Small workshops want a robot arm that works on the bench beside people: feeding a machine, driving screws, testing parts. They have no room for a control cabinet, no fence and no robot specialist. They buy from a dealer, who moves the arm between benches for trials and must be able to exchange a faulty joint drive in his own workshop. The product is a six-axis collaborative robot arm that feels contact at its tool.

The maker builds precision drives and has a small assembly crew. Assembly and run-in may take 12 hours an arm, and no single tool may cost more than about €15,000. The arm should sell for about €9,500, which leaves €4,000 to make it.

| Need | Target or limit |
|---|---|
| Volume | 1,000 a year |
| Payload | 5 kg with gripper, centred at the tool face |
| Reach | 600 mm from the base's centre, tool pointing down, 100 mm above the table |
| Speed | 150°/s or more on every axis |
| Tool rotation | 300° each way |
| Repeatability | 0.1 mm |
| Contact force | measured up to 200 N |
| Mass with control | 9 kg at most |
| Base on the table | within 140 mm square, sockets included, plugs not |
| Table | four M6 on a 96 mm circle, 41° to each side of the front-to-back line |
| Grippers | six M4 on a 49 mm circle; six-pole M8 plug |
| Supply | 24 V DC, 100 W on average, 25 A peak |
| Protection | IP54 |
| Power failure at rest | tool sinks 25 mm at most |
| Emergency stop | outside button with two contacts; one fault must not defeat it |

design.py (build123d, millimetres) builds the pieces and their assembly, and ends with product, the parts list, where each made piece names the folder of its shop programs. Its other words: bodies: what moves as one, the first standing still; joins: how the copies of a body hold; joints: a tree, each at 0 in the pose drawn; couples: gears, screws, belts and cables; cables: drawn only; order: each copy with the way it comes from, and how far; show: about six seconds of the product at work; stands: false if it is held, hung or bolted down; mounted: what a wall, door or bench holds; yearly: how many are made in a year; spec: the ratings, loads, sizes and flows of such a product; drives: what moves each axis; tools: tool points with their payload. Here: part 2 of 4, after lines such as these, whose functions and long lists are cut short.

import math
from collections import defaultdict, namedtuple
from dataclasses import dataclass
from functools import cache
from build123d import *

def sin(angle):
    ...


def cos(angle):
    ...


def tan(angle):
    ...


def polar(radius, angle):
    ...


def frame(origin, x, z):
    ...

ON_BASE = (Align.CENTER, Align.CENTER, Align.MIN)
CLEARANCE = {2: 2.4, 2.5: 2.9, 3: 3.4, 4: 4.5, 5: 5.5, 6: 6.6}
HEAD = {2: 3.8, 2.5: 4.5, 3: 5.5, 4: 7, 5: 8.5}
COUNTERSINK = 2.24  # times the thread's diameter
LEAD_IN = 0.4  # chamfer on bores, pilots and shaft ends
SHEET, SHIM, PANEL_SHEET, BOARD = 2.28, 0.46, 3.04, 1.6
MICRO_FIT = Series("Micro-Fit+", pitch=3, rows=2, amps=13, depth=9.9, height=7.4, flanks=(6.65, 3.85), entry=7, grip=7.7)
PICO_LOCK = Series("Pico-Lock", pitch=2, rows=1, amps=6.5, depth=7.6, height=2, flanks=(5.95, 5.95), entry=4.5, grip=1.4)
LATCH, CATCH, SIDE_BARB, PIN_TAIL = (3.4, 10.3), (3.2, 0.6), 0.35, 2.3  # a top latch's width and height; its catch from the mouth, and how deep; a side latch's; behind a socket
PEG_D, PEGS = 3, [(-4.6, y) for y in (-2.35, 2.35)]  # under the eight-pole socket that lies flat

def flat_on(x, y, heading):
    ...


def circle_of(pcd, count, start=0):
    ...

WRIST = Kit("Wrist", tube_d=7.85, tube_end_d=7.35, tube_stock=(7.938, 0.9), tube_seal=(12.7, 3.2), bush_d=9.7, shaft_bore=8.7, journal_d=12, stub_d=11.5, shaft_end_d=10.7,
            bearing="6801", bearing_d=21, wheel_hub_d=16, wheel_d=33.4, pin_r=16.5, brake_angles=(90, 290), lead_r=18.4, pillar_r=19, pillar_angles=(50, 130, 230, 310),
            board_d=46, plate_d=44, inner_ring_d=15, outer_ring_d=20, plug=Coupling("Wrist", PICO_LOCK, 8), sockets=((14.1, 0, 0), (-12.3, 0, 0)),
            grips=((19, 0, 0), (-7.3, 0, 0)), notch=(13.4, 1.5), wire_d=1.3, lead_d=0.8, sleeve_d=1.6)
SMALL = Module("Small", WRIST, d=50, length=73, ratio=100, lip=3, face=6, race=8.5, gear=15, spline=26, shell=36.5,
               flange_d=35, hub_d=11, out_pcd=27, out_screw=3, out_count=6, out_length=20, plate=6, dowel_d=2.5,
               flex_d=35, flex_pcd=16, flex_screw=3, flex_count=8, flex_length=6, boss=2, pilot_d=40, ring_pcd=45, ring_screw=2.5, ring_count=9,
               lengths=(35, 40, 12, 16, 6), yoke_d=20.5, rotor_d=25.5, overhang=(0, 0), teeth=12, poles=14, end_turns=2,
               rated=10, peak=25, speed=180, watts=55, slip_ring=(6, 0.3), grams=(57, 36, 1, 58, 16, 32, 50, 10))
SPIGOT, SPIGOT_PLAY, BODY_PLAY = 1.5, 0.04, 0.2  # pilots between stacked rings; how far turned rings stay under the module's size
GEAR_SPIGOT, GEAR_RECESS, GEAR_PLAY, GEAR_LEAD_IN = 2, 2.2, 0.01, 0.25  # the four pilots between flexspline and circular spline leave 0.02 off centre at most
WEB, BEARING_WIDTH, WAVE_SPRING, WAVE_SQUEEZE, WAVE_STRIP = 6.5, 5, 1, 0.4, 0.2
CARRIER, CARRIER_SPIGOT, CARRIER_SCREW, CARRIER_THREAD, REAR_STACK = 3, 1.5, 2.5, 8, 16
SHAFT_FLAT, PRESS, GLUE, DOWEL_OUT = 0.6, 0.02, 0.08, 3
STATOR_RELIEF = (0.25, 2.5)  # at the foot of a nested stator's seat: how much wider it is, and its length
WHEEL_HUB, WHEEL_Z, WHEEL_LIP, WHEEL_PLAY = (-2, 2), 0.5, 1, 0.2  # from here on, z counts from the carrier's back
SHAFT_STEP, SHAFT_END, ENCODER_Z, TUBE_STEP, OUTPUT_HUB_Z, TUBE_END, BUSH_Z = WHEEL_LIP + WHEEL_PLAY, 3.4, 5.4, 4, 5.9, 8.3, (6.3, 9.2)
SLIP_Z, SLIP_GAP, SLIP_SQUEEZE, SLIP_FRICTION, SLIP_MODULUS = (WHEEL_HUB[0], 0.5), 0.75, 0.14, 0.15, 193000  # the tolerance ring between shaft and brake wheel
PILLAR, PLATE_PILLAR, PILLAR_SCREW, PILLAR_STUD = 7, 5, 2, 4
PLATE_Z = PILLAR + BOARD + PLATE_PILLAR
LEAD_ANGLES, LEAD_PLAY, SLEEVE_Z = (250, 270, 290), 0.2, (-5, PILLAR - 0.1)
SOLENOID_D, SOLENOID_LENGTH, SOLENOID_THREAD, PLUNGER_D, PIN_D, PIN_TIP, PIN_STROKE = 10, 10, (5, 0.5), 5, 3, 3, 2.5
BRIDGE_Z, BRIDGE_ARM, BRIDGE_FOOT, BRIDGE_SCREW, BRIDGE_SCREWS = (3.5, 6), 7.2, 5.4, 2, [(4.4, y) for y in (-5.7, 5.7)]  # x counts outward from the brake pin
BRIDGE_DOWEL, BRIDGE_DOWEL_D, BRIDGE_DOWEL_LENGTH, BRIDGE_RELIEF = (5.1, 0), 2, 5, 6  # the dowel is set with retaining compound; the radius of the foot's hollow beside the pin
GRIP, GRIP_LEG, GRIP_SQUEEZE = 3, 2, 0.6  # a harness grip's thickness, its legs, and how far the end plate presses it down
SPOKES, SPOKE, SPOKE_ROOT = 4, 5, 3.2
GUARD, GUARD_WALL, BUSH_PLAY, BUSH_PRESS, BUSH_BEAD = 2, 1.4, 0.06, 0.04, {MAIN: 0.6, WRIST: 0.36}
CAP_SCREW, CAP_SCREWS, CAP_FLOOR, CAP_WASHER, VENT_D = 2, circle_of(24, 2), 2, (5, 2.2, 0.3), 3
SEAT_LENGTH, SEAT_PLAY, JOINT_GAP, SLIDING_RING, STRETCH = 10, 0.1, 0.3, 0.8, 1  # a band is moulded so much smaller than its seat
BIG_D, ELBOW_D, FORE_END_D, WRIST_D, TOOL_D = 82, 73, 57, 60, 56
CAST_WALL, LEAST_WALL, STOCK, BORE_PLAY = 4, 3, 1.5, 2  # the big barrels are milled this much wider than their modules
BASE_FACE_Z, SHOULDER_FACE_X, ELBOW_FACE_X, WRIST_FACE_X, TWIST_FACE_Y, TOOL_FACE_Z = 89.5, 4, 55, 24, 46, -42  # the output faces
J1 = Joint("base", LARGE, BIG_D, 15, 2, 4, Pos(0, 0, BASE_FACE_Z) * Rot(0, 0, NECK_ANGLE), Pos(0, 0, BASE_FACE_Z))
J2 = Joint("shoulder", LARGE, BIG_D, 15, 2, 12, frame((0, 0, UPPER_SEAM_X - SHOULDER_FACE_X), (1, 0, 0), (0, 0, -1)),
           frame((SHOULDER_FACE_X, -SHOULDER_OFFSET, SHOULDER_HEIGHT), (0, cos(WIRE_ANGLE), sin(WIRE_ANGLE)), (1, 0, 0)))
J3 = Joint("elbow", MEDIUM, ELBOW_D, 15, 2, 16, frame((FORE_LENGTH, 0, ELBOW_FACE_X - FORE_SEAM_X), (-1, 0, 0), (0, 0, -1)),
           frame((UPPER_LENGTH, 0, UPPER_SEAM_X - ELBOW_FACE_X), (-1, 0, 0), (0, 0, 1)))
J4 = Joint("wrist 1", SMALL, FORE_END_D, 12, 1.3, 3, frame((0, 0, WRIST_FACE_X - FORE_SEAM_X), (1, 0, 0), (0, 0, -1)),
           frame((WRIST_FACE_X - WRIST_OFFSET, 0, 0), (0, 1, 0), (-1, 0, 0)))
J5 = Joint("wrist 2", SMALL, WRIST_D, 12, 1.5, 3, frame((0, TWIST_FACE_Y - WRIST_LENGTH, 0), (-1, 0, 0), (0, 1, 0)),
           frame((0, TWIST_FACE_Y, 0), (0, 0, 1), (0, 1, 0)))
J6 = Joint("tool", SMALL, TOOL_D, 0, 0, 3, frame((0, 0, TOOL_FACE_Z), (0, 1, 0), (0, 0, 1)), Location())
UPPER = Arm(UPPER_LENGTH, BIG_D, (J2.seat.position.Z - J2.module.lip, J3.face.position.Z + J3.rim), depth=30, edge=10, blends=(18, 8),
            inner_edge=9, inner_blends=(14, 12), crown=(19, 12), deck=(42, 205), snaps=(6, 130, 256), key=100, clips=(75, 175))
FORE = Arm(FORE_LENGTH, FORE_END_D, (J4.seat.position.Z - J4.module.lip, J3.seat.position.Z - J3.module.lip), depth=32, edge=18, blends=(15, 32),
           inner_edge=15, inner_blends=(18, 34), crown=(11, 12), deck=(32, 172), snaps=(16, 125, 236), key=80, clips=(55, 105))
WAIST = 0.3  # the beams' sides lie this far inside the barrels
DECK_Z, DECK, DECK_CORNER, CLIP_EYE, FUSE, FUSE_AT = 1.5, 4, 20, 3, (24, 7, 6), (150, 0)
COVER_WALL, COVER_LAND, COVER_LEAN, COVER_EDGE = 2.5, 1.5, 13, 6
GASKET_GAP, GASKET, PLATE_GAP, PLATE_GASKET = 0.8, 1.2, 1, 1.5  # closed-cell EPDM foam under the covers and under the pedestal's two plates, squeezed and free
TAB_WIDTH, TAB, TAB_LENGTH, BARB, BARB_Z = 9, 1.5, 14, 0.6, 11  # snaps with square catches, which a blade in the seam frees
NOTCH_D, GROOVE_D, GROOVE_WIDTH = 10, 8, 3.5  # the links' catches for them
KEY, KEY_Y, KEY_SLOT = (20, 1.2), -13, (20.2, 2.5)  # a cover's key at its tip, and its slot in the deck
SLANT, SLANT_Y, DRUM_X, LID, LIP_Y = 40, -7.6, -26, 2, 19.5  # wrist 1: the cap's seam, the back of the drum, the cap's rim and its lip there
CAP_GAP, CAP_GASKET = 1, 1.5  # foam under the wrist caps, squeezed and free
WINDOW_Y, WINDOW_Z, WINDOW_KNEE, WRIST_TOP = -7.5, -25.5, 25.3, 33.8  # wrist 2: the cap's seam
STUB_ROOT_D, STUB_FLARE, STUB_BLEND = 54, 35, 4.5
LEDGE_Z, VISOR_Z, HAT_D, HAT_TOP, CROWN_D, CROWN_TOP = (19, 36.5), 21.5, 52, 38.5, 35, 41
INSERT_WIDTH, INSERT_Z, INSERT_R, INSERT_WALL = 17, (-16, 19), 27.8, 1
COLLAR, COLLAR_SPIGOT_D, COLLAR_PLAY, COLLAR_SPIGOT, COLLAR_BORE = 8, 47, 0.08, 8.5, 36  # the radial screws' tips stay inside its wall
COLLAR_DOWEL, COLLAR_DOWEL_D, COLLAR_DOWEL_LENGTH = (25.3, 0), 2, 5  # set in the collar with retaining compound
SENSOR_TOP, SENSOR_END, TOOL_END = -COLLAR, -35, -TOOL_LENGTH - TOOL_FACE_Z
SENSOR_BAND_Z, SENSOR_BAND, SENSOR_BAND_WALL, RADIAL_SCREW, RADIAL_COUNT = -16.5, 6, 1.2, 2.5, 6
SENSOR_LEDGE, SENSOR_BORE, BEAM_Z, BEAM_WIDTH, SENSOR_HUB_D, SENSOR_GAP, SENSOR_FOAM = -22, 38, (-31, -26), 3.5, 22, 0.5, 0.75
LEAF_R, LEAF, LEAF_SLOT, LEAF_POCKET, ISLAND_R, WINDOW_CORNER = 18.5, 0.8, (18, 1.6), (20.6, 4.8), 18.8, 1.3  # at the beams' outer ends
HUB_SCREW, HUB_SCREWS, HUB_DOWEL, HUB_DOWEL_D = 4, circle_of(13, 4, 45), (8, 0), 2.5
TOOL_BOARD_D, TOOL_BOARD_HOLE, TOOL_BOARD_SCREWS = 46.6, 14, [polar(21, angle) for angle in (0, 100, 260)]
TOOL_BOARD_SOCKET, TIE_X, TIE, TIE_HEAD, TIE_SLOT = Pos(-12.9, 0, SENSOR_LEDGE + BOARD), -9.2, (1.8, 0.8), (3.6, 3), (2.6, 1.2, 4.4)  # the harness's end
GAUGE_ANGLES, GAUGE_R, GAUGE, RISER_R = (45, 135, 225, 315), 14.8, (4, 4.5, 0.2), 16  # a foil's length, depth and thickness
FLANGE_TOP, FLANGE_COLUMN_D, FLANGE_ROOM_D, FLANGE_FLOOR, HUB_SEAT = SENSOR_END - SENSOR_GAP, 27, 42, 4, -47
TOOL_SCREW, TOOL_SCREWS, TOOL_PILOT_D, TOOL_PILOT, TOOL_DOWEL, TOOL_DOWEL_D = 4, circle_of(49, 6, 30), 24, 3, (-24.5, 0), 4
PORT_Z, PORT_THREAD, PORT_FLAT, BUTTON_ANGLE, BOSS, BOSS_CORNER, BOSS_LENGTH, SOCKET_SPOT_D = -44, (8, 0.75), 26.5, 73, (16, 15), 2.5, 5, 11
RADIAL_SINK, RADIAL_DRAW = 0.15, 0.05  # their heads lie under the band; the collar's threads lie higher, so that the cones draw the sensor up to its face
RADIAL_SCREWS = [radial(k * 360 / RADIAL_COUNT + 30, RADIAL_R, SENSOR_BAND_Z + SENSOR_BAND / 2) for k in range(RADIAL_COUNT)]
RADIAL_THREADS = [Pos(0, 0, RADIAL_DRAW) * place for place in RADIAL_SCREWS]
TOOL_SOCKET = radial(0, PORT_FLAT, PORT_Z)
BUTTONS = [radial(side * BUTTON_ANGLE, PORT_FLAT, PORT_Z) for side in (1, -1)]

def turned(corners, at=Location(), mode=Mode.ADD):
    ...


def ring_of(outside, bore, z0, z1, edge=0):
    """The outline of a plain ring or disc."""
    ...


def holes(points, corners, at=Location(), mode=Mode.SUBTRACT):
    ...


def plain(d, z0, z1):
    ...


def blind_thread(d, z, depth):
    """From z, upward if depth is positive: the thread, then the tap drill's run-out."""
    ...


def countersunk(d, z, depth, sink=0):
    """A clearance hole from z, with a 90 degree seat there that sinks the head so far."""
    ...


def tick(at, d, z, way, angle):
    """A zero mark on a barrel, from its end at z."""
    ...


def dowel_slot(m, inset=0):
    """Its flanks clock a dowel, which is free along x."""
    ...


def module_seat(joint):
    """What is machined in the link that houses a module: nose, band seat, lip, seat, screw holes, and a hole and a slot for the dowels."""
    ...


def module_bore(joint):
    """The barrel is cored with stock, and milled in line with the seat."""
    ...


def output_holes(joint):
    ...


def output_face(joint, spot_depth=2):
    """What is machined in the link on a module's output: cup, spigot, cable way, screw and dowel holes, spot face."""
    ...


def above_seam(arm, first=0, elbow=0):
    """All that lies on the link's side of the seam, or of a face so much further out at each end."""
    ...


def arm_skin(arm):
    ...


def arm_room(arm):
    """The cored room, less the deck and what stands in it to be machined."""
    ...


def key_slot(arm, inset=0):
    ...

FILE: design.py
def catches(arm):
    """A slot for the cover's key, a notch for each of its tabs, and a groove in that for the barb."""
    extrude(key_slot(arm), amount=DECK_Z + DECK, mode=Mode.SUBTRACT)
    for d, straight, inset, z0, z1 in ((NOTCH_D, TAB_WIDTH, COVER_WALL, -4, TAB_LENGTH + 0.5), (GROOVE_D, TAB_WIDTH - 1, COVER_WALL - BARB - 0.1, BARB_Z, BARB_Z + GROOVE_WIDTH)):
        with BuildSketch(*[place * Pos(0, inset + d / 2, z0) for place in arm.snap_places]) as notches:
            SlotCenterToCenter(straight, d)
        extrude(notches.sketch, amount=z1 - z0, mode=Mode.SUBTRACT)


@cache
def make_upper_arm():
    with BuildPart() as link:
        add(arm_skin(UPPER))
        add(arm_room(UPPER), mode=Mode.SUBTRACT)
        add(above_seam(UPPER), mode=Mode.INTERSECT)
        module_seat(J2)
        module_bore(J2)
        output_face(J3)
        catches(UPPER)
    return link.part


@cache
def make_forearm():
    with BuildPart() as link:
        add(arm_skin(FORE))
        add(arm_room(FORE), mode=Mode.SUBTRACT)
        add(above_seam(FORE), mode=Mode.INTERSECT)
        for joint in (J3, J4):
            module_seat(joint)
            module_bore(joint)
        catches(FORE)
    return link.part


@cache
def arm_outline(arm, inset):
    a, b, s, c = arm.first_d / 2 - inset, ELBOW_D / 2 - inset, sin(arm.taper), cos(arm.taper)
    with BuildSketch() as outline:
        with BuildLine():
            Line((a * s, a * c), (arm.length + b * s, b * c))
            ThreePointArc((arm.length + b * s, b * c), (arm.length + b, 0), (arm.length + b * s, -b * c))
            Line((arm.length + b * s, -b * c), (a * s, -a * c))
            ThreePointArc((a * s, -a * c), (-a, 0), (a * s, a * c))
        make_face()
    return outline.sketch


def cover_level(arm, inset, first, elbow):
    """One section of a long cover: its faces, and their rim."""
    with BuildPart(mode=Mode.PRIVATE) as slab:
        extrude(arm_outline(arm, inset), amount=60, both=True)
        add(above_seam(arm, first, elbow), mode=Mode.INTERSECT)
    faces = [face for face in slab.faces() if face.normal_at().Z < -0.5]
    return faces, Wire([edge for face in faces for edge in face.edges() if sum(edge in other.edges() for other in faces) == 1])


@cache
def cover_body(arm, wall=0):
    """Lofted from the seam up the leaning side and round the edge to the flat back. With wall: the room inside."""
    side = (sum(arm.crown) / 2 - COVER_LAND - COVER_EDGE * (1 - sin(COVER_LEAN))) * tan(COVER_LEAN) + COVER_EDGE * cos(COVER_LEAN)
    start = GASKET_GAP - bool(wall)
    rows = [(wall, start, start), (wall + 0.03, GASKET_GAP + COVER_LAND, GASKET_GAP + COVER_LAND)]
    for k in range(5):
        angle, radius = COVER_LEAN + (90 - COVER_LEAN) * k / 4, COVER_EDGE - wall
        rows.append((side - radius * cos(angle), *(height - COVER_EDGE + radius * sin(angle) for height in arm.crown)))
    faces, rims = zip(*[cover_level(arm, *row) for row in rows])
    return Solid(Shell([*faces[0], *Shell.make_loft(rims[:3], True).faces(), *Shell.make_loft(rims[2:]).faces(), *faces[-1]]))


@cache
def cover_tab():
    """A snap: y points inward from the cover's outline."""
    outside, inside, root = COVER_WALL + 0.1, COVER_WALL + 0.1 + TAB, -16
    with BuildPart() as tab:
        with BuildSketch(Plane.YZ):
            Polygon((outside - 0.5, 2), (outside, 2), (outside, BARB_Z), (COVER_WALL - BARB, BARB_Z), (COVER_WALL - BARB, BARB_Z + 0.6),
                    (outside + 0.3, TAB_LENGTH), (inside - 0.2, TAB_LENGTH), (inside + 0.15, root), (inside - 0.05, root), (outside - 0.5, -2), align=None)
        extrude(amount=TAB_WIDTH, both=True)
        with BuildSketch(Plane.XZ):
            with Locations((0, root)):
                Trapezoid(TAB_WIDTH + 0.4, TAB_LENGTH - root, 89, align=(Align.CENTER, Align.MIN))
        extrude(amount=10, both=True, mode=Mode.INTERSECT)
    return tab.part


@cache
def cover_tabs(arm):
    """They grow out of the cover's leaning side, and stand free from its rim on."""
    with BuildPart() as beside:
        with Locations(*arm.snap_places):
            Box(2 * TAB_WIDTH, 2 * (COVER_WALL + 0.1), 10)
        add(above_seam(arm, GASKET_GAP, GASKET_GAP), mode=Mode.INTERSECT)
    with BuildPart() as tabs:
        add([cover_tab().moved(place) for place in arm.snap_places])
        add(above_seam(arm, *(height - 3 for height in arm.crown)), mode=Mode.INTERSECT)
        add(beside.part, mode=Mode.SUBTRACT)
    return tabs.part


@cache
def cover_key(arm):
    """It stands in the deck's slot, and keeps the cover from sliding along the link."""
    with BuildPart() as key:
        with BuildSketch(Plane.XY.offset(DECK_Z + DECK - 1)):
            with Locations((arm.key, KEY_Y)):
                SlotOverall(*KEY)
        extrude(amount=-25, taper=-0.5)
        add(above_seam(arm, *(height - 1 for height in arm.crown)), mode=Mode.INTERSECT)
    return key.part


@cache
def long_cover(arm):
    with BuildPart() as cover:
        add(cover_body(arm))
        add(cover_body(arm, COVER_WALL), mode=Mode.SUBTRACT)
        add([cover_tabs(arm), cover_key(arm)])
    return cover.part


def make_upper_cover():
    return long_cover(UPPER)


def make_forearm_cover():
    return long_cover(FORE)


@cache
def make_gasket(arm):
    """Foam tape on the link's rim, drawn at its free thickness."""
    with BuildPart() as gasket:
        extrude(arm_outline(arm, WAIST + 0.1), amount=60, both=True)
        extrude(arm_outline(arm, COVER_WALL - 0.2), amount=60, both=True, mode=Mode.SUBTRACT)
        add(above_seam(arm, GASKET, GASKET), mode=Mode.INTERSECT)
        add(above_seam(arm), mode=Mode.SUBTRACT)
    return gasket.part


@cache
def make_band(joint):
    with BuildPart() as band:
        turned(band_outline(joint.barrel_d, joint.seat_d, joint.band))
    return band.part


def band_outline(d, seat_d, width):
    """As moulded: stretched into its seat, it lies flush with the barrel."""
    bore, outside = seat_d - STRETCH, d - 0.6 * STRETCH
    return [(bore, 0), (outside, 0, 0.3), (outside, width, 0.3), (bore, width)]


def make_sliding_ring():
    """The band presses it on the other link's rim, which shuts the gaps of base and shoulder against water."""
    return make_ring(BIG_D - 0.8, J1.seat_d + 0.3, SLIDING_RING)


@cache
def make_sensor_band():
    with BuildPart() as band:
        turned(band_outline(TOOL_D, TOOL_D - 2 * SENSOR_BAND_WALL, SENSOR_BAND))
    return band.part


# ---------------------------------------------------------------- Wrist
ALONG_Y = frame((0, 0, 0), (-1, 0, 0), (0, 1, 0))
ACROSS = Plane.YZ


def on_slant(x, lift):
    return x, SLANT_Y + lift / cos(SLANT) - x * tan(SLANT)


@cache
def beyond_slant(lift):
    """Wrist 1: the cap's side of its seam, which runs up the slant and along the drum's back, or of faces so far off them."""
    with BuildPart() as space:
        with BuildSketch():
            Polygon(on_slant(DRUM_X + lift, lift), on_slant(45, lift), (45, 45), (DRUM_X + lift, 45), align=None)
        extrude(amount=45, both=True)
    return space.part


@cache
def wrist_1_skin():
    with BuildPart() as skin:
        turned(plain(WRIST_D, J5.seat.position.Y + SMALL.lip, 20), ALONG_Y)
        with Locations((DRUM_X, 0, 0)):
            Box(20, 40, WRIST_D, align=(Align.MAX, Align.MIN, Align.CENTER), mode=Mode.SUBTRACT)
        turned([(0, J4.rim), (FORE_END_D, J4.rim), (FORE_END_D, J4.face.position.X - DRUM_X), (0, J4.face.position.X - DRUM_X)], J4.face)
        turned([(0, J4.face.position.X - DRUM_X), (FORE_END_D, J4.face.position.X - DRUM_X), (FORE_END_D - 3, J4.face.position.X), (0, J4.face.position.X)], J4.face)
        tick(J4.face, FORE_END_D, J4.rim, -1, 90)
        tick(J5.seat, WRIST_D, J5.sink + J5.band, 1, 90)
    return skin.part


@cache
def make_wrist_1_housing():
    with BuildPart() as housing:
        add(wrist_1_skin())
        add(beyond_slant(0), mode=Mode.SUBTRACT)
        module_seat(J5)
        module_bore(J5)
        output_face(J4, 12)
    return housing.part


def cap_bosses(seat, top, mode):
    """Two screws hold a wrist cap on its module's end plate."""
    plate = SMALL.back + PLATE_Z + SHEET
    if mode is Mode.ADD:
        holes(CAP_SCREWS, [(0, plate), (8, plate), (8.4, top - 1), (0, top - 1)], seat, mode)
    else:
        holes(CAP_SCREWS, [(0, plate - 1), (CLEARANCE[CAP_SCREW], plate - 1), (CLEARANCE[CAP_SCREW], plate + CAP_FLOOR), (CAP_WASHER[0] + 0.3, plate + CAP_FLOOR), (CAP_WASHER[0] + 0.6, top + 2), (0, top + 2)], seat, mode)


WRIST_1_TURRET = [(0, -36), (55, -36), (54.2, -5), (49.2, 9), (47.6, 11.2), (39, 11.7), (37, 13.2), (0, 13.5)]
WRIST_1_HOLLOW = [(0, -40), (51.2, -40), (50.4, -6), (45.2, 7.8), (44.6, 9.3), (36, 9.5), (34, 11.1), (0, 11.3)]


@cache
def wrist_1_cap_body():
    x, top = DRUM_X + CAP_GAP, CAP_GAP + LID
    with BuildPart() as body:
        with BuildSketch():  # the rim, with a lip that seals on the drum's back
            Polygon(on_slant(x, CAP_GAP), on_slant(45, CAP_GAP), on_slant(45, top), on_slant(x + LID + 0.1, top), (x + LID, LIP_Y), (x + 0.1, LIP_Y), align=None)
        extrude(amount=WRIST_D, both=True)
        turned([(0, -36), (WRIST_D + 0.2, -36), (WRIST_D - 1, 25), (0, 25)], ALONG_Y, Mode.INTERSECT)
        turned(WRIST_1_TURRET, ALONG_Y)
        add(beyond_slant(CAP_GAP), mode=Mode.INTERSECT)
    return body.part


@cache
def make_wrist_1_cap():
    top = WRIST_1_TURRET[-1][1] - J5.seat.position.Y
    with BuildPart() as cap:
        add(wrist_1_cap_body())
        turned(WRIST_1_HOLLOW, ALONG_Y, Mode.SUBTRACT)
        cap_bosses(J5.seat, top, Mode.ADD)
        cap_bosses(J5.seat, top, Mode.SUBTRACT)
    return cap.part


@cache
def window_outline(gap):
    """Wrist 2, in y and z: the cap's side of its seam, which runs under its skirt, up its sides and over the back."""
    with BuildSketch() as side:
        Polygon((-47, WINDOW_Z), (WINDOW_Y - 0.4, WINDOW_Z), (WINDOW_Y + 0.3, WINDOW_KNEE), (15, WRIST_TOP), (47, WRIST_TOP), (47, 62), (-47, 62), align=None)
        fillet(side.vertices().filter_by_position(Axis.X, -20, 0), 4)
        if gap:
            offset(amount=-gap, kind=Kind.INTERSECTION)
    return side.sketch


@cache
def window_space(gap):
    with BuildPart() as space:
        extrude(ACROSS * window_outline(gap), amount=45, both=True)
    return space.part


@cache
def wrist_2_skin():
    with BuildPart() as skin:
        turned(plain(TOOL_D, TOOL_FACE_Z + SMALL.lip, WRIST_TOP + STUB_BLEND), Rot(0, 0, -90))
        turned([(0, 0), (STUB_ROOT_D, 0), (WRIST_D, STUB_FLARE), (WRIST_D, TWIST_FACE_Y + J5.rim), (0, TWIST_FACE_Y + J5.rim)], ALONG_Y)
        fillet(skin.edges().filter_by(GeomType.BSPLINE), STUB_BLEND)
        tick(J5.face, WRIST_D, J5.rim, -1, 90)
        tick(J6.seat, TOOL_D, SMALL.lip, 1, -90)
    return skin.part


@cache
def wrist_2_room():
    """The hollow of the stub, where the cables pass."""
    end = TWIST_FACE_Y - SMALL.plate
    with BuildPart() as room:
        turned([(0, 12), (SMALL.d - 2, 12), (SMALL.d + 1, TOOL_D / 2), (SMALL.d + 1, end - STOCK, 3), (0, end - STOCK)], ALONG_Y)
    return room.part


@cache
def make_wrist_2_housing():
    with BuildPart() as housing:
        add(wrist_2_skin())
        add(window_space(0), mode=Mode.SUBTRACT)
        add(wrist_2_room(), mode=Mode.SUBTRACT)
        module_seat(J6)
        module_bore(J6)
        output_face(J5)
    return housing.part

WRIST_2_SKIRT = [(0, WINDOW_Z), (TOOL_D + 0.2, WINDOW_Z), (TOOL_D - 1, HAT_TOP - 1, 0.8), (0, HAT_TOP - 1)]
WRIST_2_HAT = [(0, 10), (HAT_D + 0.6, 10), (HAT_D, HAT_TOP, 1.6), (CROWN_D + 2, HAT_TOP + 0.2), (CROWN_D - 2, CROWN_TOP - 0.6), (0, CROWN_TOP)]
WRIST_2_HOLLOW = [(0, WINDOW_Z - 1), (51.2, WINDOW_Z - 1), (50.4, 16), (48.2, 19), (47.6, HAT_TOP - 2.2, 0.8), (CROWN_D, HAT_TOP - 2), (CROWN_D - 4, CROWN_TOP - 2.8), (0, CROWN_TOP - 2.2)]


def insert_outline(play):
    """The glossy strip on the cap's front, seen from there."""
    with BuildSketch(Plane.XZ) as outline:
        with Locations((0, INSERT_Z[0] - play)):
            Rectangle(INSERT_WIDTH + 2 * play, (VISOR_Z if play else INSERT_Z[1]) - INSERT_Z[0] + play, align=(Align.CENTER, Align.MIN))
        fillet(outline.vertices().group_by(Axis.Y)[0], 4 + play)
    return outline.sketch


@cache
def insert_recess():
    with BuildPart() as recess:
        extrude(insert_outline(0.1), amount=45)
        turned(plain(2 * (INSERT_R - INSERT_WALL), WINDOW_Z, HAT_TOP), mode=Mode.SUBTRACT)
    return recess.part


@cache
def wrist_2_cap_body():
    with BuildPart() as body:
        turned(WRIST_2_SKIRT)
        with BuildSketch(ACROSS):  # the slanted ledge
            Polygon((-TOOL_D / 2 - 2, LEDGE_Z[0] - 1), (12, LEDGE_Z[1]), (40, LEDGE_Z[1]), (40, 50), (-TOOL_D / 2 - 2, 50), align=None)
        extrude(amount=TOOL_D, both=True, mode=Mode.SUBTRACT)
        turned(WRIST_2_HAT)
        add(visor())
        add(window_space(CAP_GAP), mode=Mode.INTERSECT)
    return body.part


@cache
def visor():
    with BuildPart() as tab:
        with BuildSketch(Plane.XY.offset(10)):
            with Locations((0, -TOOL_D / 2)):
                Rectangle(INSERT_WIDTH + 1.6, 16)
        extrude(amount=HAT_TOP - 10, taper=1)
        turned(WRIST_2_SKIRT, mode=Mode.INTERSECT)
    return tab.part


@cache
def make_wrist_2_cap():
    top = CROWN_TOP - 0.5 - TOOL_FACE_Z
    with BuildPart() as cap:
        add(wrist_2_cap_body())
        turned(WRIST_2_HOLLOW, mode=Mode.SUBTRACT)
        add(insert_recess(), mode=Mode.SUBTRACT)
        cap_bosses(J6.seat, top, Mode.ADD)
        cap_bosses(J6.seat, top, Mode.SUBTRACT)
    return cap.part


@cache
def make_cap_insert():
    with BuildPart() as insert:
        extrude(insert_outline(0), amount=45)
        turned(ring_of(2 * INSERT_R, 2 * (INSERT_R - INSERT_WALL), WINDOW_Z, HAT_TOP), mode=Mode.INTERSECT)
    return insert.part


@cache
def make_wrist_1_gasket():
    with BuildPart() as gasket:
        turned([(WRIST_D - 5.6, -36), (WRIST_D - 1.6, -36), (WRIST_D - 1.6, LIP_Y - 0.3), (0, LIP_Y - 0.3), (0, J4.spot_d / 2 + 0.1), (WRIST_D - 5.6, J4.spot_d / 2 + 0.1)], ALONG_Y)
        add(beyond_slant(0), mode=Mode.INTERSECT)
        add(beyond_slant(CAP_GASKET), mode=Mode.SUBTRACT)
    return gasket.part


@cache
def make_wrist_2_gasket():
    with BuildPart() as gasket:
        turned(ring_of(TOOL_D - 1.4, TOOL_D - 4.4, WINDOW_Z - 1, HAT_TOP))
        add(window_space(0), mode=Mode.INTERSECT)
        add(window_space(CAP_GASKET), mode=Mode.SUBTRACT)
    return gasket.part


def make_way_grommet(joint):
    return make_ring(joint.way_d - GLUE / 2, joint.way_d - 3, joint.module.plate + SPIGOT, 0.4)


# ---------------------------------------------------------------- Tool end
def collar_outline():
    spigot, end, pilot = COLLAR_SPIGOT_D - COLLAR_PLAY, -COLLAR - COLLAR_SPIGOT, SMALL.recess_d - SPIGOT_PLAY
    return [(J6.way_d, -SMALL.plate, LEAD_IN), (COLLAR_BORE, -SMALL.plate), (COLLAR_BORE, end, LEAD_IN), (spigot, end, LEAD_IN), (spigot, -COLLAR), (TOOL_D, -COLLAR, 0.2),
            (TOOL_D, J6.rim, 0.2), (J6.cup_d, J6.rim), (J6.cup_d, 0), (pilot, 0), (pilot, SPIGOT, LEAD_IN), (J6.way_d, SPIGOT)]


@cache
def make_collar():
    with BuildPart() as collar:
        turned(collar_outline())
        output_holes(J6)
        holes([COLLAR_DOWEL], plain(COLLAR_DOWEL_D, -COLLAR, COLLAR_DOWEL_LENGTH / 2 - COLLAR))
        for place in RADIAL_THREADS:
            turned(plain(RADIAL_SCREW, -9, 0), place, Mode.SUBTRACT)
        tick(Location(), TOOL_D, J6.rim, -1, 180)
    return collar.part


def sensor_outline():
    seat, band_top = TOOL_D - 2 * SENSOR_BAND_WALL, SENSOR_BAND_Z + SENSOR_BAND
    return [(0, FLANGE_TOP - SPIGOT), (SENSOR_HUB_D - SPIGOT_PLAY, FLANGE_TOP - SPIGOT, LEAD_IN), (SENSOR_HUB_D - SPIGOT_PLAY, BEAM_Z[0]), (COLLAR_SPIGOT_D, BEAM_Z[0]), (COLLAR_SPIGOT_D, SENSOR_END), (TOOL_D, SENSOR_END, LEAD_IN),
            (TOOL_D, SENSOR_BAND_Z), (seat, SENSOR_BAND_Z), (seat, band_top), (TOOL_D, band_top), (TOOL_D, SENSOR_TOP, LEAD_IN), (COLLAR_SPIGOT_D, SENSOR_TOP, LEAD_IN),
            (COLLAR_SPIGOT_D, SENSOR_LEDGE), (SENSOR_BORE, SENSOR_LEDGE), (SENSOR_BORE, BEAM_Z[1]), (0, BEAM_Z[1])]


def sensor_windows():
    """Four windows leave four flexing beams between the hub and the leaves."""
    with BuildSketch(Plane.XY.offset(BEAM_Z[0])) as windows:
        Rectangle(2 * ISLAND_R, 2 * ISLAND_R)
        Rectangle(2 * LEAF_R, 2 * LEAF_R, rotation=GAUGE_ANGLES[0], mode=Mode.INTERSECT)
        Circle(SENSOR_HUB_D / 2 + 0.2, mode=Mode.SUBTRACT)
        with PolarLocations(0, 2, GAUGE_ANGLES[0], 180):
            Rectangle(TOOL_D, BEAM_WIDTH, mode=Mode.SUBTRACT)
        fillet(windows.vertices(), WINDOW_CORNER)
    return windows.sketch


def behind_leaf(angle, width):
    """The middle of a slot or pocket of that width along a leaf's back, with x along the leaf."""
    return Rot(0, 0, angle) * Pos(LEAF_R + LEAF + LEAF_SLOT[1] / 2 - 0.4 * (width - LEAF_SLOT[1]), 0) * Rot(0, 0, 90)


def behind_leaves(length, width, z):
    """A leaf gives way to its beam's thrust, so that a side force bends the two beams across it."""
    with BuildSketch(Plane.XY.offset(z)) as slots:
        with Locations(*[behind_leaf(angle, width) for angle in GAUGE_ANGLES]):
            SlotOverall(length, width)
    return slots.sketch


@cache
def make_sensor_body():
    with BuildPart() as sensor:
        turned(sensor_outline())
        extrude(sensor_windows(), amount=SENSOR_LEDGE - BEAM_Z[0], mode=Mode.SUBTRACT)
        extrude(behind_leaves(*LEAF_SLOT, BEAM_Z[0]), amount=BEAM_Z[1] - BEAM_Z[0], mode=Mode.SUBTRACT)
        extrude(behind_leaves(*LEAF_POCKET, BEAM_Z[1]), amount=SENSOR_LEDGE - BEAM_Z[1], mode=Mode.SUBTRACT)
        holes(HUB_SCREWS, plain(HUB_SCREW, FLANGE_TOP - SPIGOT, BEAM_Z[1]))
        holes([HUB_DOWEL], plain(HUB_DOWEL_D - PRESS, FLANGE_TOP - SPIGOT, FLANGE_TOP - SPIGOT + 4))
        holes(TOOL_BOARD_SCREWS, blind_thread(PILLAR_SCREW, SENSOR_LEDGE, -5.5))
        holes([COLLAR_DOWEL], plain(COLLAR_DOWEL_D + PRESS, SENSOR_TOP - COLLAR_DOWEL_LENGTH / 2 - 0.5, SENSOR_TOP))
        for place in RADIAL_SCREWS:
            turned(countersunk(RADIAL_SCREW, RADIAL_SINK, -4, RADIAL_SINK), place, Mode.SUBTRACT)
    return sensor.part


def make_sensor_gasket():
    """Soft foam shuts the gap over the flange, and takes next to none of its load."""
    return make_ring(TOOL_D - 2, TOOL_D - 8, SENSOR_FOAM)


@cache
def make_tool_board():
    with BuildPart() as board:
        with BuildSketch():
            Circle(TOOL_BOARD_D / 2)
            Circle(TOOL_BOARD_HOLE / 2, mode=Mode.SUBTRACT)
            with Locations(*TOOL_BOARD_SCREWS):
                Circle(PILLAR_SCREW / 2 + 0.1, mode=Mode.SUBTRACT)
            with Locations(*[(TIE_X, side * TIE_SLOT[2]) for side in (1, -1)]):
                RectangleRounded(*TIE_SLOT[:2], 0.5, mode=Mode.SUBTRACT)
        extrude(amount=BOARD)
    return board.part


def tool_flange_outline():
    return [(0, TOOL_END + TOOL_PILOT), (TOOL_PILOT_D, TOOL_END + TOOL_PILOT), (TOOL_PILOT_D, TOOL_END, LEAD_IN), (TOOL_D, TOOL_END, 0.8), (TOOL_D, FLANGE_TOP, LEAD_IN),
            (SENSOR_HUB_D, FLANGE_TOP, LEAD_IN), (SENSOR_HUB_D, FLANGE_TOP - SPIGOT), (0, FLANGE_TOP - SPIGOT)]


@cache
def make_tool_flange():
    with BuildPart() as flange:
        turned(tool_flange_outline())
        turned(ring_of(FLANGE_ROOM_D, FLANGE_COLUMN_D, TOOL_END + FLANGE_FLOOR, FLANGE_TOP), mode=Mode.SUBTRACT)
        holes(HUB_SCREWS, [(0, TOOL_END), (7.5, TOOL_END), (7.5, HUB_SEAT), (CLEARANCE[HUB_SCREW], HUB_SEAT), (CLEARANCE[HUB_SCREW], FLANGE_TOP), (0, FLANGE_TOP)])
        holes([HUB_DOWEL], plain(HUB_DOWEL_D + PRESS, FLANGE_TOP - SPIGOT - 4.5, FLANGE_TOP))
        holes(TOOL_SCREWS, blind_thread(TOOL_SCREW, TOOL_END, 7))
        holes([TOOL_DOWEL], plain(TOOL_DOWEL_D, TOOL_END, TOOL_END + 6))
        for place in (TOOL_SOCKET, *BUTTONS):
            turned(plain(PORT_THREAD[0], -8, 2), place, Mode.SUBTRACT)
        turned(plain(SOCKET_SPOT_D, 0, 2), TOOL_SOCKET, Mode.SUBTRACT)
        with Locations(*BUTTONS):
            Box(TOOL_D, BOSS[1] + 0.2, 2, align=ON_BASE, mode=Mode.SUBTRACT)
    return flange.part


def boss_outline():
    w, h, c = BOSS[0] / 2, BOSS[1] / 2, BOSS_CORNER
    return [(w, c - h), (w, h - c), (w - c, h), (c - w, h), (-w, h - c), (-w, c - h), (c - w, -h), (w - c, -h)]


@cache
def make_button_boss():
    with BuildPart() as boss:
        with BuildSketch():
            Polygon(*boss_outline(), align=None)
            Circle(PORT_THREAD[0] / 2 + 0.1, mode=Mode.SUBTRACT)
        extrude(amount=BOSS_LENGTH)
    return boss.part


# ---------------------------------------------------------------- Made pieces of the joint modules
def guard_d(kit):
    return kit.tube_bore + 2 * GUARD_WALL


def tube_ends(m):
    return SPIGOT + 0.5 + GUARD + 1, m.back + TUBE_END


def output_flange_outline(m):
    seat, neck, floor = m.kit.tube_d - PRESS, round(m.kit.tube_bore + 0.4, 1), SPIGOT + 0.5
    hub, stop, end = m.hub_d - GEAR_PLAY, tube_ends(m)[0], m.gear + m.boss - 0.2
    return [(seat, stop), (neck, stop), (neck, floor + GUARD), (guard_d(m.kit), floor + GUARD), (guard_d(m.kit), floor), (m.recess_d, floor), (m.recess_d, 0, LEAD_IN),
            (m.flange_d, 0, LEAD_IN), (m.flange_d, m.race, LEAD_IN), (hub, m.race), (hub, end, GEAR_LEAD_IN), (seat, end, 0.3)]


@cache
def make_output_flange(m):
    with BuildPart() as flange:
        turned(output_flange_outline(m))
        holes(m.out_holes, plain(CLEARANCE[m.out_screw], 0, m.race))
        holes(m.keeper_holes, countersunk(m.ring_screw, 0.1, m.race - 0.1))
        holes(m.keeper_holes, plain(COUNTERSINK * m.ring_screw, 0, 0.1))
        holes([m.dowel], plain(m.dowel_d - PRESS, 0, m.race))
    return flange.part


def output_tube_outline(m):
    kit, (start, end), shoulder = m.kit, tube_ends(m), m.back + TUBE_STEP
    return [(kit.tube_bore, start), (kit.tube_d, start, 0.3), (kit.tube_d, shoulder), (kit.tube_end_d, shoulder), (kit.tube_end_d, end, 0.15), (kit.tube_bore, end)]


@cache
def make_output_tube(m):
    """It carries the cables, and the output's angle back to the encoder. It is ground for its seat, its seal, the encoder's shoulder and its bush."""
    with BuildPart() as tube:
        turned(output_tube_outline(m))
    return tube.part


def tube_bush_outline(kit):
    (z0, z1), top, bore, seat = BUSH_Z, PILLAR + BOARD, kit.tube_end_d + BUSH_PLAY, kit.bush_d + BUSH_PRESS
    bead = [(seat - 0.3, z0), (seat + BUSH_BEAD[kit], PILLAR - 0.1), (seat + BUSH_BEAD[kit], PILLAR), (seat, PILLAR)]
    return [(bore, z0, 0.3), *bead, (seat, top), (kit.bush_d + 1.6, top), (kit.bush_d + 1.6, z1), (kit.tube_bore, z1, LEAD_IN), (kit.tube_bore, TUBE_END + 0.3), (bore, TUBE_END + 0.3)]


@cache
def make_tube_bush(kit):
    """The tube's rear bearing, snapped into the drive board: it keeps the output encoder's ring true to its reader, and the cables off the tube's edge."""
    with BuildPart() as bush:
        turned(tube_bush_outline(kit))
    return bush.part


def gear_housing_outline(m):
    bore, pilot, outside, front, rear = m.pilot_d - 3, m.pilot_d - GEAR_PLAY, m.d - BODY_PLAY, m.gear - GEAR_SPIGOT, m.spline + GEAR_SPIGOT
    return [(bore, front), (pilot, front, GEAR_LEAD_IN), (pilot, m.gear), (outside, m.gear, 0.2), (outside, m.spline, 0.2), (pilot, m.spline), (pilot, rear, GEAR_LEAD_IN), (bore, rear)]


@cache
def make_gear_housing(m):
    with BuildPart() as housing:
        turned(gear_housing_outline(m))
        holes(m.ring_holes, plain(CLEARANCE[m.ring_screw], m.gear, m.spline))
    return housing.part


def motor_shell_outline(m):
    kit, pilot, outside, seat, floor = m.kit, m.pilot_d - GEAR_PLAY, m.d - BODY_PLAY, m.kit.bearing_d + PRESS, m.web + WEB
    bore = m.pilot_d + GLUE / 2
    foot = [(bore, floor)] if m.nested else [(bore, m.stack[0]), (m.pilot_d - 2, m.stack[0]), (m.pilot_d - 2, floor)]
    return [(kit.bearing_d - 3, m.web), (pilot, m.web, GEAR_LEAD_IN), (pilot, m.shell), (outside, m.shell, 0.2), (outside, m.carrier, 0.2), (bore, m.carrier, LEAD_IN),
            *foot, (seat, floor, LEAD_IN), (seat, m.bearings[0]), (kit.bearing_d - 3, m.bearings[0])]


@cache
def make_motor_shell(m):
    with BuildPart() as shell:
        turned(motor_shell_outline(m))
        turned(ring_of(m.pilot_d - 2, m.kit.boss_d, m.winding, m.web + WEB), mode=Mode.SUBTRACT)
        if m.nested:  # the stator's shoulder lies below the end of the bearing's boss
            turned(ring_of(m.pilot_d + STATOR_RELIEF[0], m.kit.boss_d, m.stack[0], m.stack[0] + STATOR_RELIEF[1]), mode=Mode.SUBTRACT)
        holes(m.ring_holes, blind_thread(m.ring_screw, m.shell, m.ring_thread))
        holes(m.carrier_holes, blind_thread(CARRIER_SCREW, m.carrier, -CARRIER_THREAD))
    return shell.part


def motor_shaft_outline(m):
    kit, (start, cam), (z0, z1), end = m.kit, m.cam, m.rotor_seat, m.back + SHAFT_END
    journal, shoulder, front, rear, wheel = kit.journal_d + PRESS / 2, kit.journal_d + 2.6, m.web + WEB, m.bearings[1], m.back + WHEEL_HUB[0]
    return [(kit.shaft_bore, start, 0.3), (kit.stub_d, start, 0.3), (kit.stub_d, cam), (journal, cam, 0.1), (journal, front), (shoulder, front),
            (shoulder, z0 - 0.5), (m.yoke_d + 1.5, z0 - 0.5), (m.yoke_d + 1.5, z0), (m.yoke_d, z0), (m.yoke_d, z1, LEAD_IN), (shoulder, z1),
            (shoulder, rear), (journal, rear), (journal, wheel, 0.1), (kit.stub_d, wheel), (kit.stub_d, m.back + SHAFT_STEP, 0.1),
            (kit.shaft_end_d, m.back + SHAFT_STEP), (kit.shaft_end_d, end, 0.3), (kit.shaft_bore, end, 0.3)]


@cache
def make_motor_shaft(m):
    """A flat drives the wave generator."""
    with BuildPart() as shaft:
        turned(motor_shaft_outline(m))
        with Locations((m.kit.stub_d / 2 - SHAFT_FLAT, 0, m.cam[1])):
            Box(3, m.kit.stub_d, m.cam[1] - m.spline, align=(Align.MIN, Align.CENTER, Align.MAX), mode=Mode.SUBTRACT)
    return shaft.part


def flatted_bore(kit, play):
    """The outline of a bore for the shaft's end."""
    with BuildSketch() as bore:
        Circle((kit.stub_d + play) / 2)
        split(bisect_by=Plane.YZ.offset((kit.stub_d + play) / 2 - SHAFT_FLAT), keep=Keep.BOTTOM)
    return bore.sketch


def rear_carrier_outline(m):
    kit, front, outside = m.kit, m.carrier - CARRIER_SPIGOT, m.d - BODY_PLAY
    floor = m.bearings[1] + BEARING_WIDTH + WAVE_SPRING
    return [(kit.bearing_d + PRESS, m.bearings[1], LEAD_IN), (kit.boss_d, m.bearings[1]), (kit.boss_d, front), (m.pilot_d, front, LEAD_IN), (m.pilot_d, m.carrier),
            (outside, m.carrier, 0.2), (outside, m.back, LEAD_IN), (kit.bearing_d - 4, m.back), (kit.bearing_d - 4, floor), (kit.bearing_d + PRESS, floor)]


def pillars(kit):
    return [polar(kit.pillar_r, angle) for angle in kit.pillar_angles]


def motor_leads(kit):
    return [polar(kit.lead_r, angle) for angle in LEAD_ANGLES]


def brake_at(kit):
    """On the brake pin's axis, with x outward."""
    return Rot(0, 0, kit.brake_angles[0]) * Pos(kit.pin_r, 0)


@cache
def make_rear_carrier(m):
    front = m.carrier - CARRIER_SPIGOT
    with BuildPart() as carrier:
        turned(rear_carrier_outline(m))
        holes(m.carrier_holes, plain(CLEARANCE[CARRIER_SCREW], m.carrier, m.back))
        holes(pillars(m.kit), plain(PILLAR_SCREW, front, m.back))
        holes(motor_leads(m.kit), plain(m.kit.sleeve_d, front, m.back))
        holes(BRIDGE_SCREWS, plain(BRIDGE_SCREW, front, m.back), brake_at(m.kit))
        holes([BRIDGE_DOWEL], plain(BRIDGE_DOWEL_D, front, m.back), brake_at(m.kit))
    return carrier.part


def bridge_foot():
    with BuildSketch() as foot:
        SlotCenterPoint((BRIDGE_SCREWS[0][0], 0), BRIDGE_SCREWS[1], BRIDGE_FOOT)
        with Locations((SOLENOID_THREAD[0] / 2 + 0.1 - BRIDGE_RELIEF, 0)):
            Circle(BRIDGE_RELIEF, mode=Mode.SUBTRACT)
    return foot.sketch


def bridge_arm():
    with BuildSketch() as arm:
        Circle(BRIDGE_ARM / 2)
        Rectangle(BRIDGE_SCREWS[0][0] + BRIDGE_FOOT / 2, BRIDGE_ARM, align=(Align.MIN, Align.CENTER))
    return arm.sketch


@cache
def make_brake_bridge():
    """Dowelled and screwed to the carrier, it holds the solenoid by its nose, just over the wheel's spokes."""
    under, top = BRIDGE_Z
    with BuildPart() as bridge:
        extrude(bridge_foot(), amount=under)
        extrude(Pos(0, 0, under) * bridge_arm(), amount=top - under)
        turned(plain(SOLENOID_THREAD[0], under, top), mode=Mode.SUBTRACT)
        holes(BRIDGE_SCREWS, plain(CLEARANCE[BRIDGE_SCREW], 0, under))
        holes([BRIDGE_DOWEL], plain(BRIDGE_DOWEL_D + PRESS, 0, top))
    return bridge.part


def brake_wheel_outline(kit):
    """Its lip runs on the shaft, between the tolerance ring and the encoder's hub."""
    (z0, z1), bore, pilot = WHEEL_HUB, kit.wheel_bore, kit.stub_d + 0.1
    return [(bore, z0, 0.3), (kit.wheel_hub_d, z0, 0.6), (kit.wheel_hub_d, WHEEL_Z), (kit.wheel_d, WHEEL_Z), (kit.wheel_d, z1), (bore + 0.6, z1), (bore + 0.6, WHEEL_LIP),
            (pilot, WHEEL_LIP), (pilot, SLIP_Z[1]), (bore, SLIP_Z[1])]


def brake_star(kit):
    """The hub, and spokes that reach past the rim."""
    with BuildSketch() as star:
        with PolarLocations(0, SPOKES // 2, kit.brake_angles[0] - 180 / SPOKES, 180):
            Rectangle(2 * kit.wheel_d, SPOKE)
        Circle(kit.wheel_hub_d / 2)
        fillet(star.vertices().filter_by(lambda v: abs(math.hypot(v.X, v.Y) - kit.wheel_hub_d / 2) < 1e-3 and abs(v.Y) > 1e-3), SPOKE_ROOT)
    return star.sketch


@cache
def make_brake_wheel(kit):
    """Its hub grips the shaft only through the tolerance ring, and slips there before spoke or gear come to harm."""
    with BuildPart() as wheel:
        turned(brake_wheel_outline(kit))
        extrude(brake_star(kit), amount=5, both=True, mode=Mode.INTERSECT)
    return wheel.part


def solenoid_notch(kit):
    with BuildSketch(brake_at(kit)) as notch:
        SlotCenterPoint((SOLENOID_D, 0), (0, 0), SOLENOID_D + 0.6)
    return notch.sketch


def drive_board_outline(kit):
    with BuildSketch() as board:
        Circle(kit.board_d / 2)
        Circle(kit.bush_d / 2, mode=Mode.SUBTRACT)
        add(solenoid_notch(kit), mode=Mode.SUBTRACT)
    return board.sketch


def routed_drive_board(kit):
    with BuildPart() as board:
        extrude(drive_board_outline(kit), amount=BOARD)
        holes(pillars(kit), plain(PILLAR_SCREW + 0.2, 0, BOARD))
    return board.part


@cache
def make_drive_board(kit):
    with BuildPart() as board:
        add(routed_drive_board(kit))
        holes(motor_leads(kit), plain(kit.lead_d + LEAD_PLAY, 0, BOARD))
        if kit.plug.series is MICRO_FIT:
            for socket in kit.sockets:
                holes(PEGS, plain(PEG_D, 0, BOARD), flat_on(*socket))
    return board.part


def plate_vents(kit):
    """Over the three half bridges."""
    return [polar(radius, angle) for radius in range(16, int(kit.plate_d / 2) - 3, 6) for angle in LEAD_ANGLES]


@cache
def make_end_plate(kit):
    """It goes on after the harness's plugs, and presses the grips on the harness. The tall sockets stand in its two notches."""
    with BuildPart() as plate:
        with BuildSketch():
            Circle(kit.plate_d / 2)
            add(solenoid_notch(kit), mode=Mode.SUBTRACT)
            if kit.plug.series.height > PLATE_PILLAR:
                ((outward, _, _), (x, y, _)), behind, width = kit.sockets, MICRO_FIT.depth + PIN_TAIL + 0.8, kit.plug.widths[0] + 1.2
                with Locations((outward - behind, 0)):
                    RectangleRounded(kit.plate_d, width, 1, align=(Align.MIN, Align.CENTER), mode=Mode.SUBTRACT)
                with Locations((x + width / 2, y - behind)):
                    RectangleRounded(kit.plate_d, behind + MICRO_FIT.grip + 9, 1, align=(Align.MAX, Align.MIN), mode=Mode.SUBTRACT)
            with Locations(*plate_vents(kit)):
                Circle(VENT_D / 2, mode=Mode.SUBTRACT)
        extrude(amount=SHEET)
        holes(pillars(kit), countersunk(PILLAR_SCREW, SHEET, -SHEET))
        if kit is WRIST:
            holes(CAP_SCREWS, plain(CAP_SCREW, 0, SHEET))
    return plate.part


@cache
def make_harness_grip(kit):
    """It stands over the harness, between plug and twisting length. Drawn free: the end plate presses its notch down on the wires."""
    with BuildPart() as grip:
        with BuildSketch():
            Rectangle(kit.notch[0] + 2 * GRIP_LEG, PLATE_PILLAR + GRIP_SQUEEZE, align=(Align.CENTER, Align.MIN))
            RectangleRounded(kit.notch[0], 2 * kit.notch[1], 0.5, mode=Mode.SUBTRACT)
        extrude(amount=GRIP)
    return grip.part


# ---------------------------------------------------------------- Bought pieces of the joint modules
def seal_d(m):
    return m.flange_d + 5


def raceway(m, gap):
    """The line between the output bearing's rings, from front to rear."""
    d, rear = m.flange_d - 2 + gap, m.gear - GEAR_RECESS
    middle = (m.race + rear) / 2
    return [(d, m.race), (d, middle - 1.5), (d + 3, middle), (d, middle + 1.5), (d, rear)]


@cache
def make_roller_outer_ring(m):
    with BuildPart() as ring:
        turned([(seal_d(m), m.face), (m.d, m.face, 0.5), (m.d, m.gear, 0.2), (m.pilot_d, m.gear, GEAR_LEAD_IN), (m.pilot_d, m.gear - GEAR_RECESS), *raceway(m, 0.1)[:0:-1],
                (m.flange_d - 1.9, m.race + 0.3), (m.flange_d + 1, m.race + 0.3), (m.flange_d + 1, m.race), (seal_d(m), m.race)])
        holes(m.ring_holes, plain(CLEARANCE[m.ring_screw], m.face, m.gear))
        holes(m.mounting_dowels, plain(m.dowel_d - PRESS, m.face, m.lip + 0.5 + m.lengths[4]))
    return ring.part


@cache
def make_roller_inner_ring(m):
    """Its bore centres the output flange, whose dowel stands in a radial slot."""
    with BuildPart() as ring:
        turned([(m.hub_d, m.race, 0.5), *raceway(m, 0), (m.flange_d - 2, m.gear), (m.hub_d, m.gear)])
        for d, places in inner_ring_threads(m):
            holes(places, plain(d, m.race, m.gear))
        extrude(frame((*m.dowel, m.race), m.dowel, (0, 0, 1)) * dowel_slot(m), amount=m.lengths[3] - DOWEL_OUT - m.race, mode=Mode.SUBTRACT)
    return ring.part


def inner_ring_threads(m):
    return (m.out_screw, m.out_holes), (m.ring_screw, m.keeper_holes), (m.flex_screw, m.flex_holes)


@cache
def make_output_seal(m):
    with BuildPart() as seal:
        turned([(m.flange_d + 1, m.face + 0.2), (seal_d(m) + 0.2, m.face + 0.2), (seal_d(m) + 0.2, m.race), (seal_d(m) - 1.6, m.race), (seal_d(m) - 1.6, m.face + 1.2),
                (m.flange_d + 2, m.face + 1.2), (m.flange_d + 1, m.face + 2), (m.flange_d - 0.3, m.face + 1.6)])
    return seal.part


@cache
def make_tube_seal(kit):
    """It turns with the wave generator, and keeps the gear's grease out of the hollow motor shaft."""
    d, width = kit.tube_seal
    with BuildPart() as seal:
        turned([(d + 0.2, width), (d + 0.2, 0), (d - 1.4, 0), (d - 1.4, width - 1), (kit.tube_d + 2, width - 1), (kit.tube_d + 1.4, 0.6), (kit.tube_d - 0.3, 1), (kit.tube_d + 1, width)])
    return seal.part


@cache
def make_circular_spline(m):
    front, rear = m.spline + GEAR_RECESS, m.shell - GEAR_RECESS
    with BuildPart() as spline:
        turned([(m.flex_d + 0.7, front), (m.pilot_d, front), (m.pilot_d, m.spline, GEAR_LEAD_IN), (m.d - BODY_PLAY, m.spline, 0.2), (m.d - BODY_PLAY, m.shell, 0.2),
                (m.pilot_d, m.shell, GEAR_LEAD_IN), (m.pilot_d, rear), (m.flex_d + 0.7, rear)])
        holes(m.ring_holes, plain(CLEARANCE[m.ring_screw], m.spline, m.shell))
    return spline.part


@cache
def make_flexspline(m):
    boss_d, top, (teeth, end) = m.flex_pcd + HEAD[m.flex_screw] + 1.5, m.gear + m.boss, m.cam
    with BuildPart() as cup:
        turned([(m.hub_d, m.gear), (boss_d, m.gear), (boss_d, top - 0.6), (m.flex_d, top - 0.6, 0.5), (m.flex_d, teeth - 1.5), (m.flex_d + 0.6, teeth - 1), (m.flex_d + 0.6, end),
                (m.flex_d - 1, end), (m.flex_d - 1, top, 0.4), (m.hub_d, top)])
        holes(m.flex_holes, plain(CLEARANCE[m.flex_screw], m.gear, top))
    return cup.part


@cache
def make_wave_generator(m):
    """The cam with its flexible ball bearing, and a hub for the tube's seal."""
    (z0, z1), d, (seal, width) = m.cam, m.flex_d - 1.1, m.kit.tube_seal
    with BuildPart() as cam:
        turned([(0, z0), (seal, z0), (seal, z0 - width, 0.3), (seal + 3, z0 - width), (seal + 3, z0), (d - 9, z0), (d - 9, z0 + 0.8), (d - 2.5, z0 + 0.8), (d - 2.5, z0),
                (d, z0, 0.3), (d, z1), (d - 2.5, z1), (d - 2.5, z1 - 0.8), (d - 9, z1 - 0.8), (d - 9, z1), (0, z1)])
        extrude(flatted_bore(m.kit, GLUE / 4), amount=m.shell, mode=Mode.SUBTRACT)
        holes(circle_of((d - 6 + seal) / 2, 8), plain((d - 12 - seal) / 4, z0, z1))
    return cam.part

@cache
def make_stator(m):
    """Wound teeth in a laminated yoke, with the ring that joins their leads."""
    (z0, z1), bore = m.stack, m.rotor_d + 0.8
    with BuildPart() as stator:
        turned([(bore, z0), (m.pilot_d, z0, LEAD_IN), (m.pilot_d, z1), (bore, z1)])
        with BuildSketch(Plane.XY.offset(z0 - m.end_turns)):
            with PolarLocations((bore + m.pilot_d - 2) / 4, m.teeth):
                Trapezoid(2.4 * m.pilot_d / m.teeth, (m.pilot_d - bore) / 2 - 2.4, 90 - 144 / m.teeth, rotation=90)
        extrude(amount=z1 - z0 + 2 * m.end_turns)
        turned(ring_of(2 * m.kit.lead_r + 2, max(2 * m.kit.lead_r - 2, bore), z1 + m.end_turns - 1, m.back + SLEEVE_Z[0]))
    return stator.part


@cache
def make_magnet_ring(m):
    """A nested rotor has its magnets on a steel hub, whose ends are hollow for the shaft's shoulder and the bearings' bosses."""
    hollow = max(m.yoke_d + 2, m.kit.boss_d + 1)
    with BuildPart() as magnets:
        turned(ring_of(m.rotor_d, m.yoke_d + GLUE, *m.rotor_seat, 0.3))
        if m.nested:
            turned(ring_of(m.rotor_d, hollow, *m.stack, 0.3))
        with Locations((0, 0, m.stack[0])):
            with PolarLocations(m.rotor_d / 2, m.poles):
                Box(2, 0.8, m.stack[1] - m.stack[0], align=ON_BASE, mode=Mode.SUBTRACT)
    return magnets.part


@cache
def make_ring(outside, bore, width, edge=0):
    with BuildPart() as ring:
        turned(ring_of(outside, bore, 0, width, edge))
    return ring.part


def make_bearing_inner_ring(kit):
    return make_ring(kit.journal_d + 2.9, kit.journal_d, BEARING_WIDTH)


def make_bearing_outer_ring(kit):
    return make_ring(kit.bearing_d, kit.journal_d + 3.3, BEARING_WIDTH, 0.3)


@cache
def make_wave_spring(kit):
    """Four waves, at their free height."""
    rise, wave = (WAVE_SPRING + WAVE_SQUEEZE - WAVE_STRIP) / 2, kit.bearing_d / 2 - 1
    with BuildPart() as spring:
        with BuildSketch(Plane.XZ):
            with BuildLine():
                under, over = (Spline([(k * wave / 8, lift + rise * (1 + cos(45 * k))) for k in range(-12, 13)]) for lift in (0, WAVE_STRIP))
                Line(under @ 0, over @ 0)
                Line(under @ 1, over @ 1)
            make_face()
        extrude(amount=kit.bearing_d, both=True)
        turned(ring_of(kit.bearing_d - 0.4, kit.bearing_d - 4, -1, 3), mode=Mode.INTERSECT)
    return spring.part


@cache
def make_tolerance_ring(m):
    """A slit strip that is sprung on to the shaft, with its arched waves at their free height."""
    (waves, strip), r, (z0, z1) = m.slip_ring, m.kit.stub_d / 2 - PRESS, SLIP_Z
    trough, crest = r + strip, m.kit.wheel_bore / 2 + SLIP_SQUEEZE
    centre = (crest ** 2 - trough ** 2) / 2 / (crest - trough * cos(0.4 * 360 / waves))
    with BuildPart() as ring:
        with BuildSketch(Plane.XY.offset(z0)):
            for inset, mode in ((0, Mode.ADD), (strip, Mode.SUBTRACT)):
                Circle(trough - inset, mode=mode)
                with PolarLocations(centre, waves, 180 / waves):
                    Circle(crest - centre - inset, mode=mode)
            Rectangle(2 * r, 0.4, align=(Align.MIN, Align.CENTER), mode=Mode.SUBTRACT)
        extrude(amount=z1 - z0)
    return ring.part


def make_wire_guard(kit):
    return make_ring(guard_d(kit) - GLUE / 2, guard_d(kit) - 2 * GUARD_WALL, GUARD, 0.5)


def make_lead_sleeve(kit):
    """Rigid: it leads a motor lead from the stator's ring past the brake wheel to its hole in the drive board."""
    return make_ring(kit.sleeve_d - GLUE / 2, kit.lead_d + 0.1, SLEEVE_Z[1] - SLEEVE_Z[0])


@cache
def make_motor_encoder_ring(kit):
    """Its hub is pressed on to the shaft's shoulder, and keeps the brake wheel from creeping off."""
    bore, under = kit.shaft_end_d - PRESS, WHEEL_HUB[1] + 2 * WHEEL_PLAY
    with BuildPart() as ring:
        turned([(bore, SHAFT_STEP, 0.15), (kit.wheel_bore, SHAFT_STEP), (kit.wheel_bore, under), (kit.outer_ring_d, under), (kit.outer_ring_d, ENCODER_Z),
                (kit.inner_ring_d + 1, ENCODER_Z), (kit.inner_ring_d + 1, SHAFT_END), (bore, SHAFT_END)])
    return ring.part


@cache
def make_output_encoder_ring(kit):
    """It is pressed by its hub on to the tube's shoulder."""
    bore, hub = kit.tube_end_d - PRESS, kit.tube_end_d + 2
    with BuildPart() as ring:
        turned([(bore, TUBE_STEP, 0.1), (kit.inner_ring_d, TUBE_STEP), (kit.inner_ring_d, ENCODER_Z), (hub, ENCODER_Z), (hub, OUTPUT_HUB_Z), (bore, OUTPUT_HUB_Z)])
    return ring.part


SOLENOID_NOSE, PLUNGER_Z = BRIDGE_Z[0] - BRIDGE_Z[1], (4, SOLENOID_LENGTH - 2)


@cache
def make_solenoid():
    """z = 0 is its shoulder on the bridge. Its spring pushes the pin out when the current fails."""
    d, (low, high) = SOLENOID_THREAD[0], PLUNGER_Z
    with BuildPart() as solenoid:
        turned([(PIN_D + 0.1, SOLENOID_NOSE), (d, SOLENOID_NOSE, 0.3), (d, 0), (SOLENOID_D, 0, 0.3), (SOLENOID_D, SOLENOID_LENGTH, 0.3), (0, SOLENOID_LENGTH),
                (0, high), (PLUNGER_D + 0.1, high), (PLUNGER_D + 0.1, low - PIN_STROKE), (PIN_D + 0.1, low - PIN_STROKE)])
    return solenoid.part


@cache
def make_brake_pin():
    """Pulled in, as it stands while the arm is powered. Let go, it stands between the wheel's spokes."""
    tip, (low, high) = PIN_TIP - BRIDGE_Z[1], PLUNGER_Z
    with BuildPart() as pin:
        turned([(0, tip), (PIN_D, tip, 0.3), (PIN_D, low), (PLUNGER_D, low), (PLUNGER_D, high), (0, high)])
    return pin.part


def plug_silos(coupling, play):
    """What enters a latching socket, seen along the leads. One cut corner keys it, or a notch in the middle of a flat plug's top."""
    series = coupling.series
    with BuildSketch(Plane.YZ) as silos:
        if series is MICRO_FIT:
            size, corner = 2.4 + play, Pos((coupling.columns - 1) * series.pitch / 2 + 1.2 + play, (series.height + series.pitch) / 2 + 1.2)
            with Locations((0, series.height / 2)):
                with GridLocations(series.pitch, series.pitch, coupling.columns, series.rows):
                    Rectangle(size, size)
        else:
            size, corner = coupling.columns * series.pitch + 0.2 + play, Pos(0, series.height - 0.25 + play)
            with Locations((0, series.height / 2)):
                Rectangle(size, series.height - 0.6 + play)
        with Locations(corner):
            Rectangle(0.8, 0.8, rotation=45, mode=Mode.SUBTRACT)
    return silos.sketch


def side_latches(coupling, play):
    """The two barbed arms of a flat plug; with play, their room in the socket."""
    back, tip = coupling.widths[0] / 2 - 0.85 + play, 0.3 - PICO_LOCK.entry - play
    with BuildSketch(Plane.XY.offset(0.3 - play / 2)) as arms:
        Polygon((0, back - 0.5 - 6 * play), (0, back), (tip + 1.2 + 2 * play, back), (tip + 1.2 + 2 * play, back + SIDE_BARB + 9 * play),
                (tip, back + 10 * play), (tip, back - 0.5 - 6 * play), align=None)
        mirror(about=Plane.XZ)
    return arms.sketch


@cache
def make_power_socket(coupling, standing=False):
    series, (reach, deep) = coupling.series, CATCH
    with BuildPart() as socket:
        Box(series.depth, coupling.widths[0], series.height, align=(Align.MAX, Align.CENTER, Align.MIN))
        extrude(plug_silos(coupling, 0.1), amount=-series.entry - 0.1, mode=Mode.SUBTRACT)
        if series is PICO_LOCK:
            extrude(side_latches(coupling, 0.1), amount=series.height - 0.5, dir=(0, 0, 1), mode=Mode.SUBTRACT)
        else:
            with BuildSketch(Plane.XZ.shift_origin((0, 0, series.height))):
                Polygon((-reach, 0), (-0.6, 0), (0.4 - reach, deep + 0.2), (-reach, deep + 0.2), align=None)
            extrude(amount=0.7, both=True)
        if series is MICRO_FIT and not standing:  # the upper row's pins turn down behind it
            with Locations((-series.depth, 0, 0)):
                with GridLocations(0, series.pitch, 1, coupling.columns):
                    Box(PIN_TAIL, 0.64, 5.5, align=(Align.MAX, Align.CENTER, Align.MIN))
                Box(PIN_TAIL - 0.64, coupling.widths[0], 5.5 - 0.64, align=(Align.MAX, Align.CENTER, Align.MIN), mode=Mode.SUBTRACT)
    return socket.part
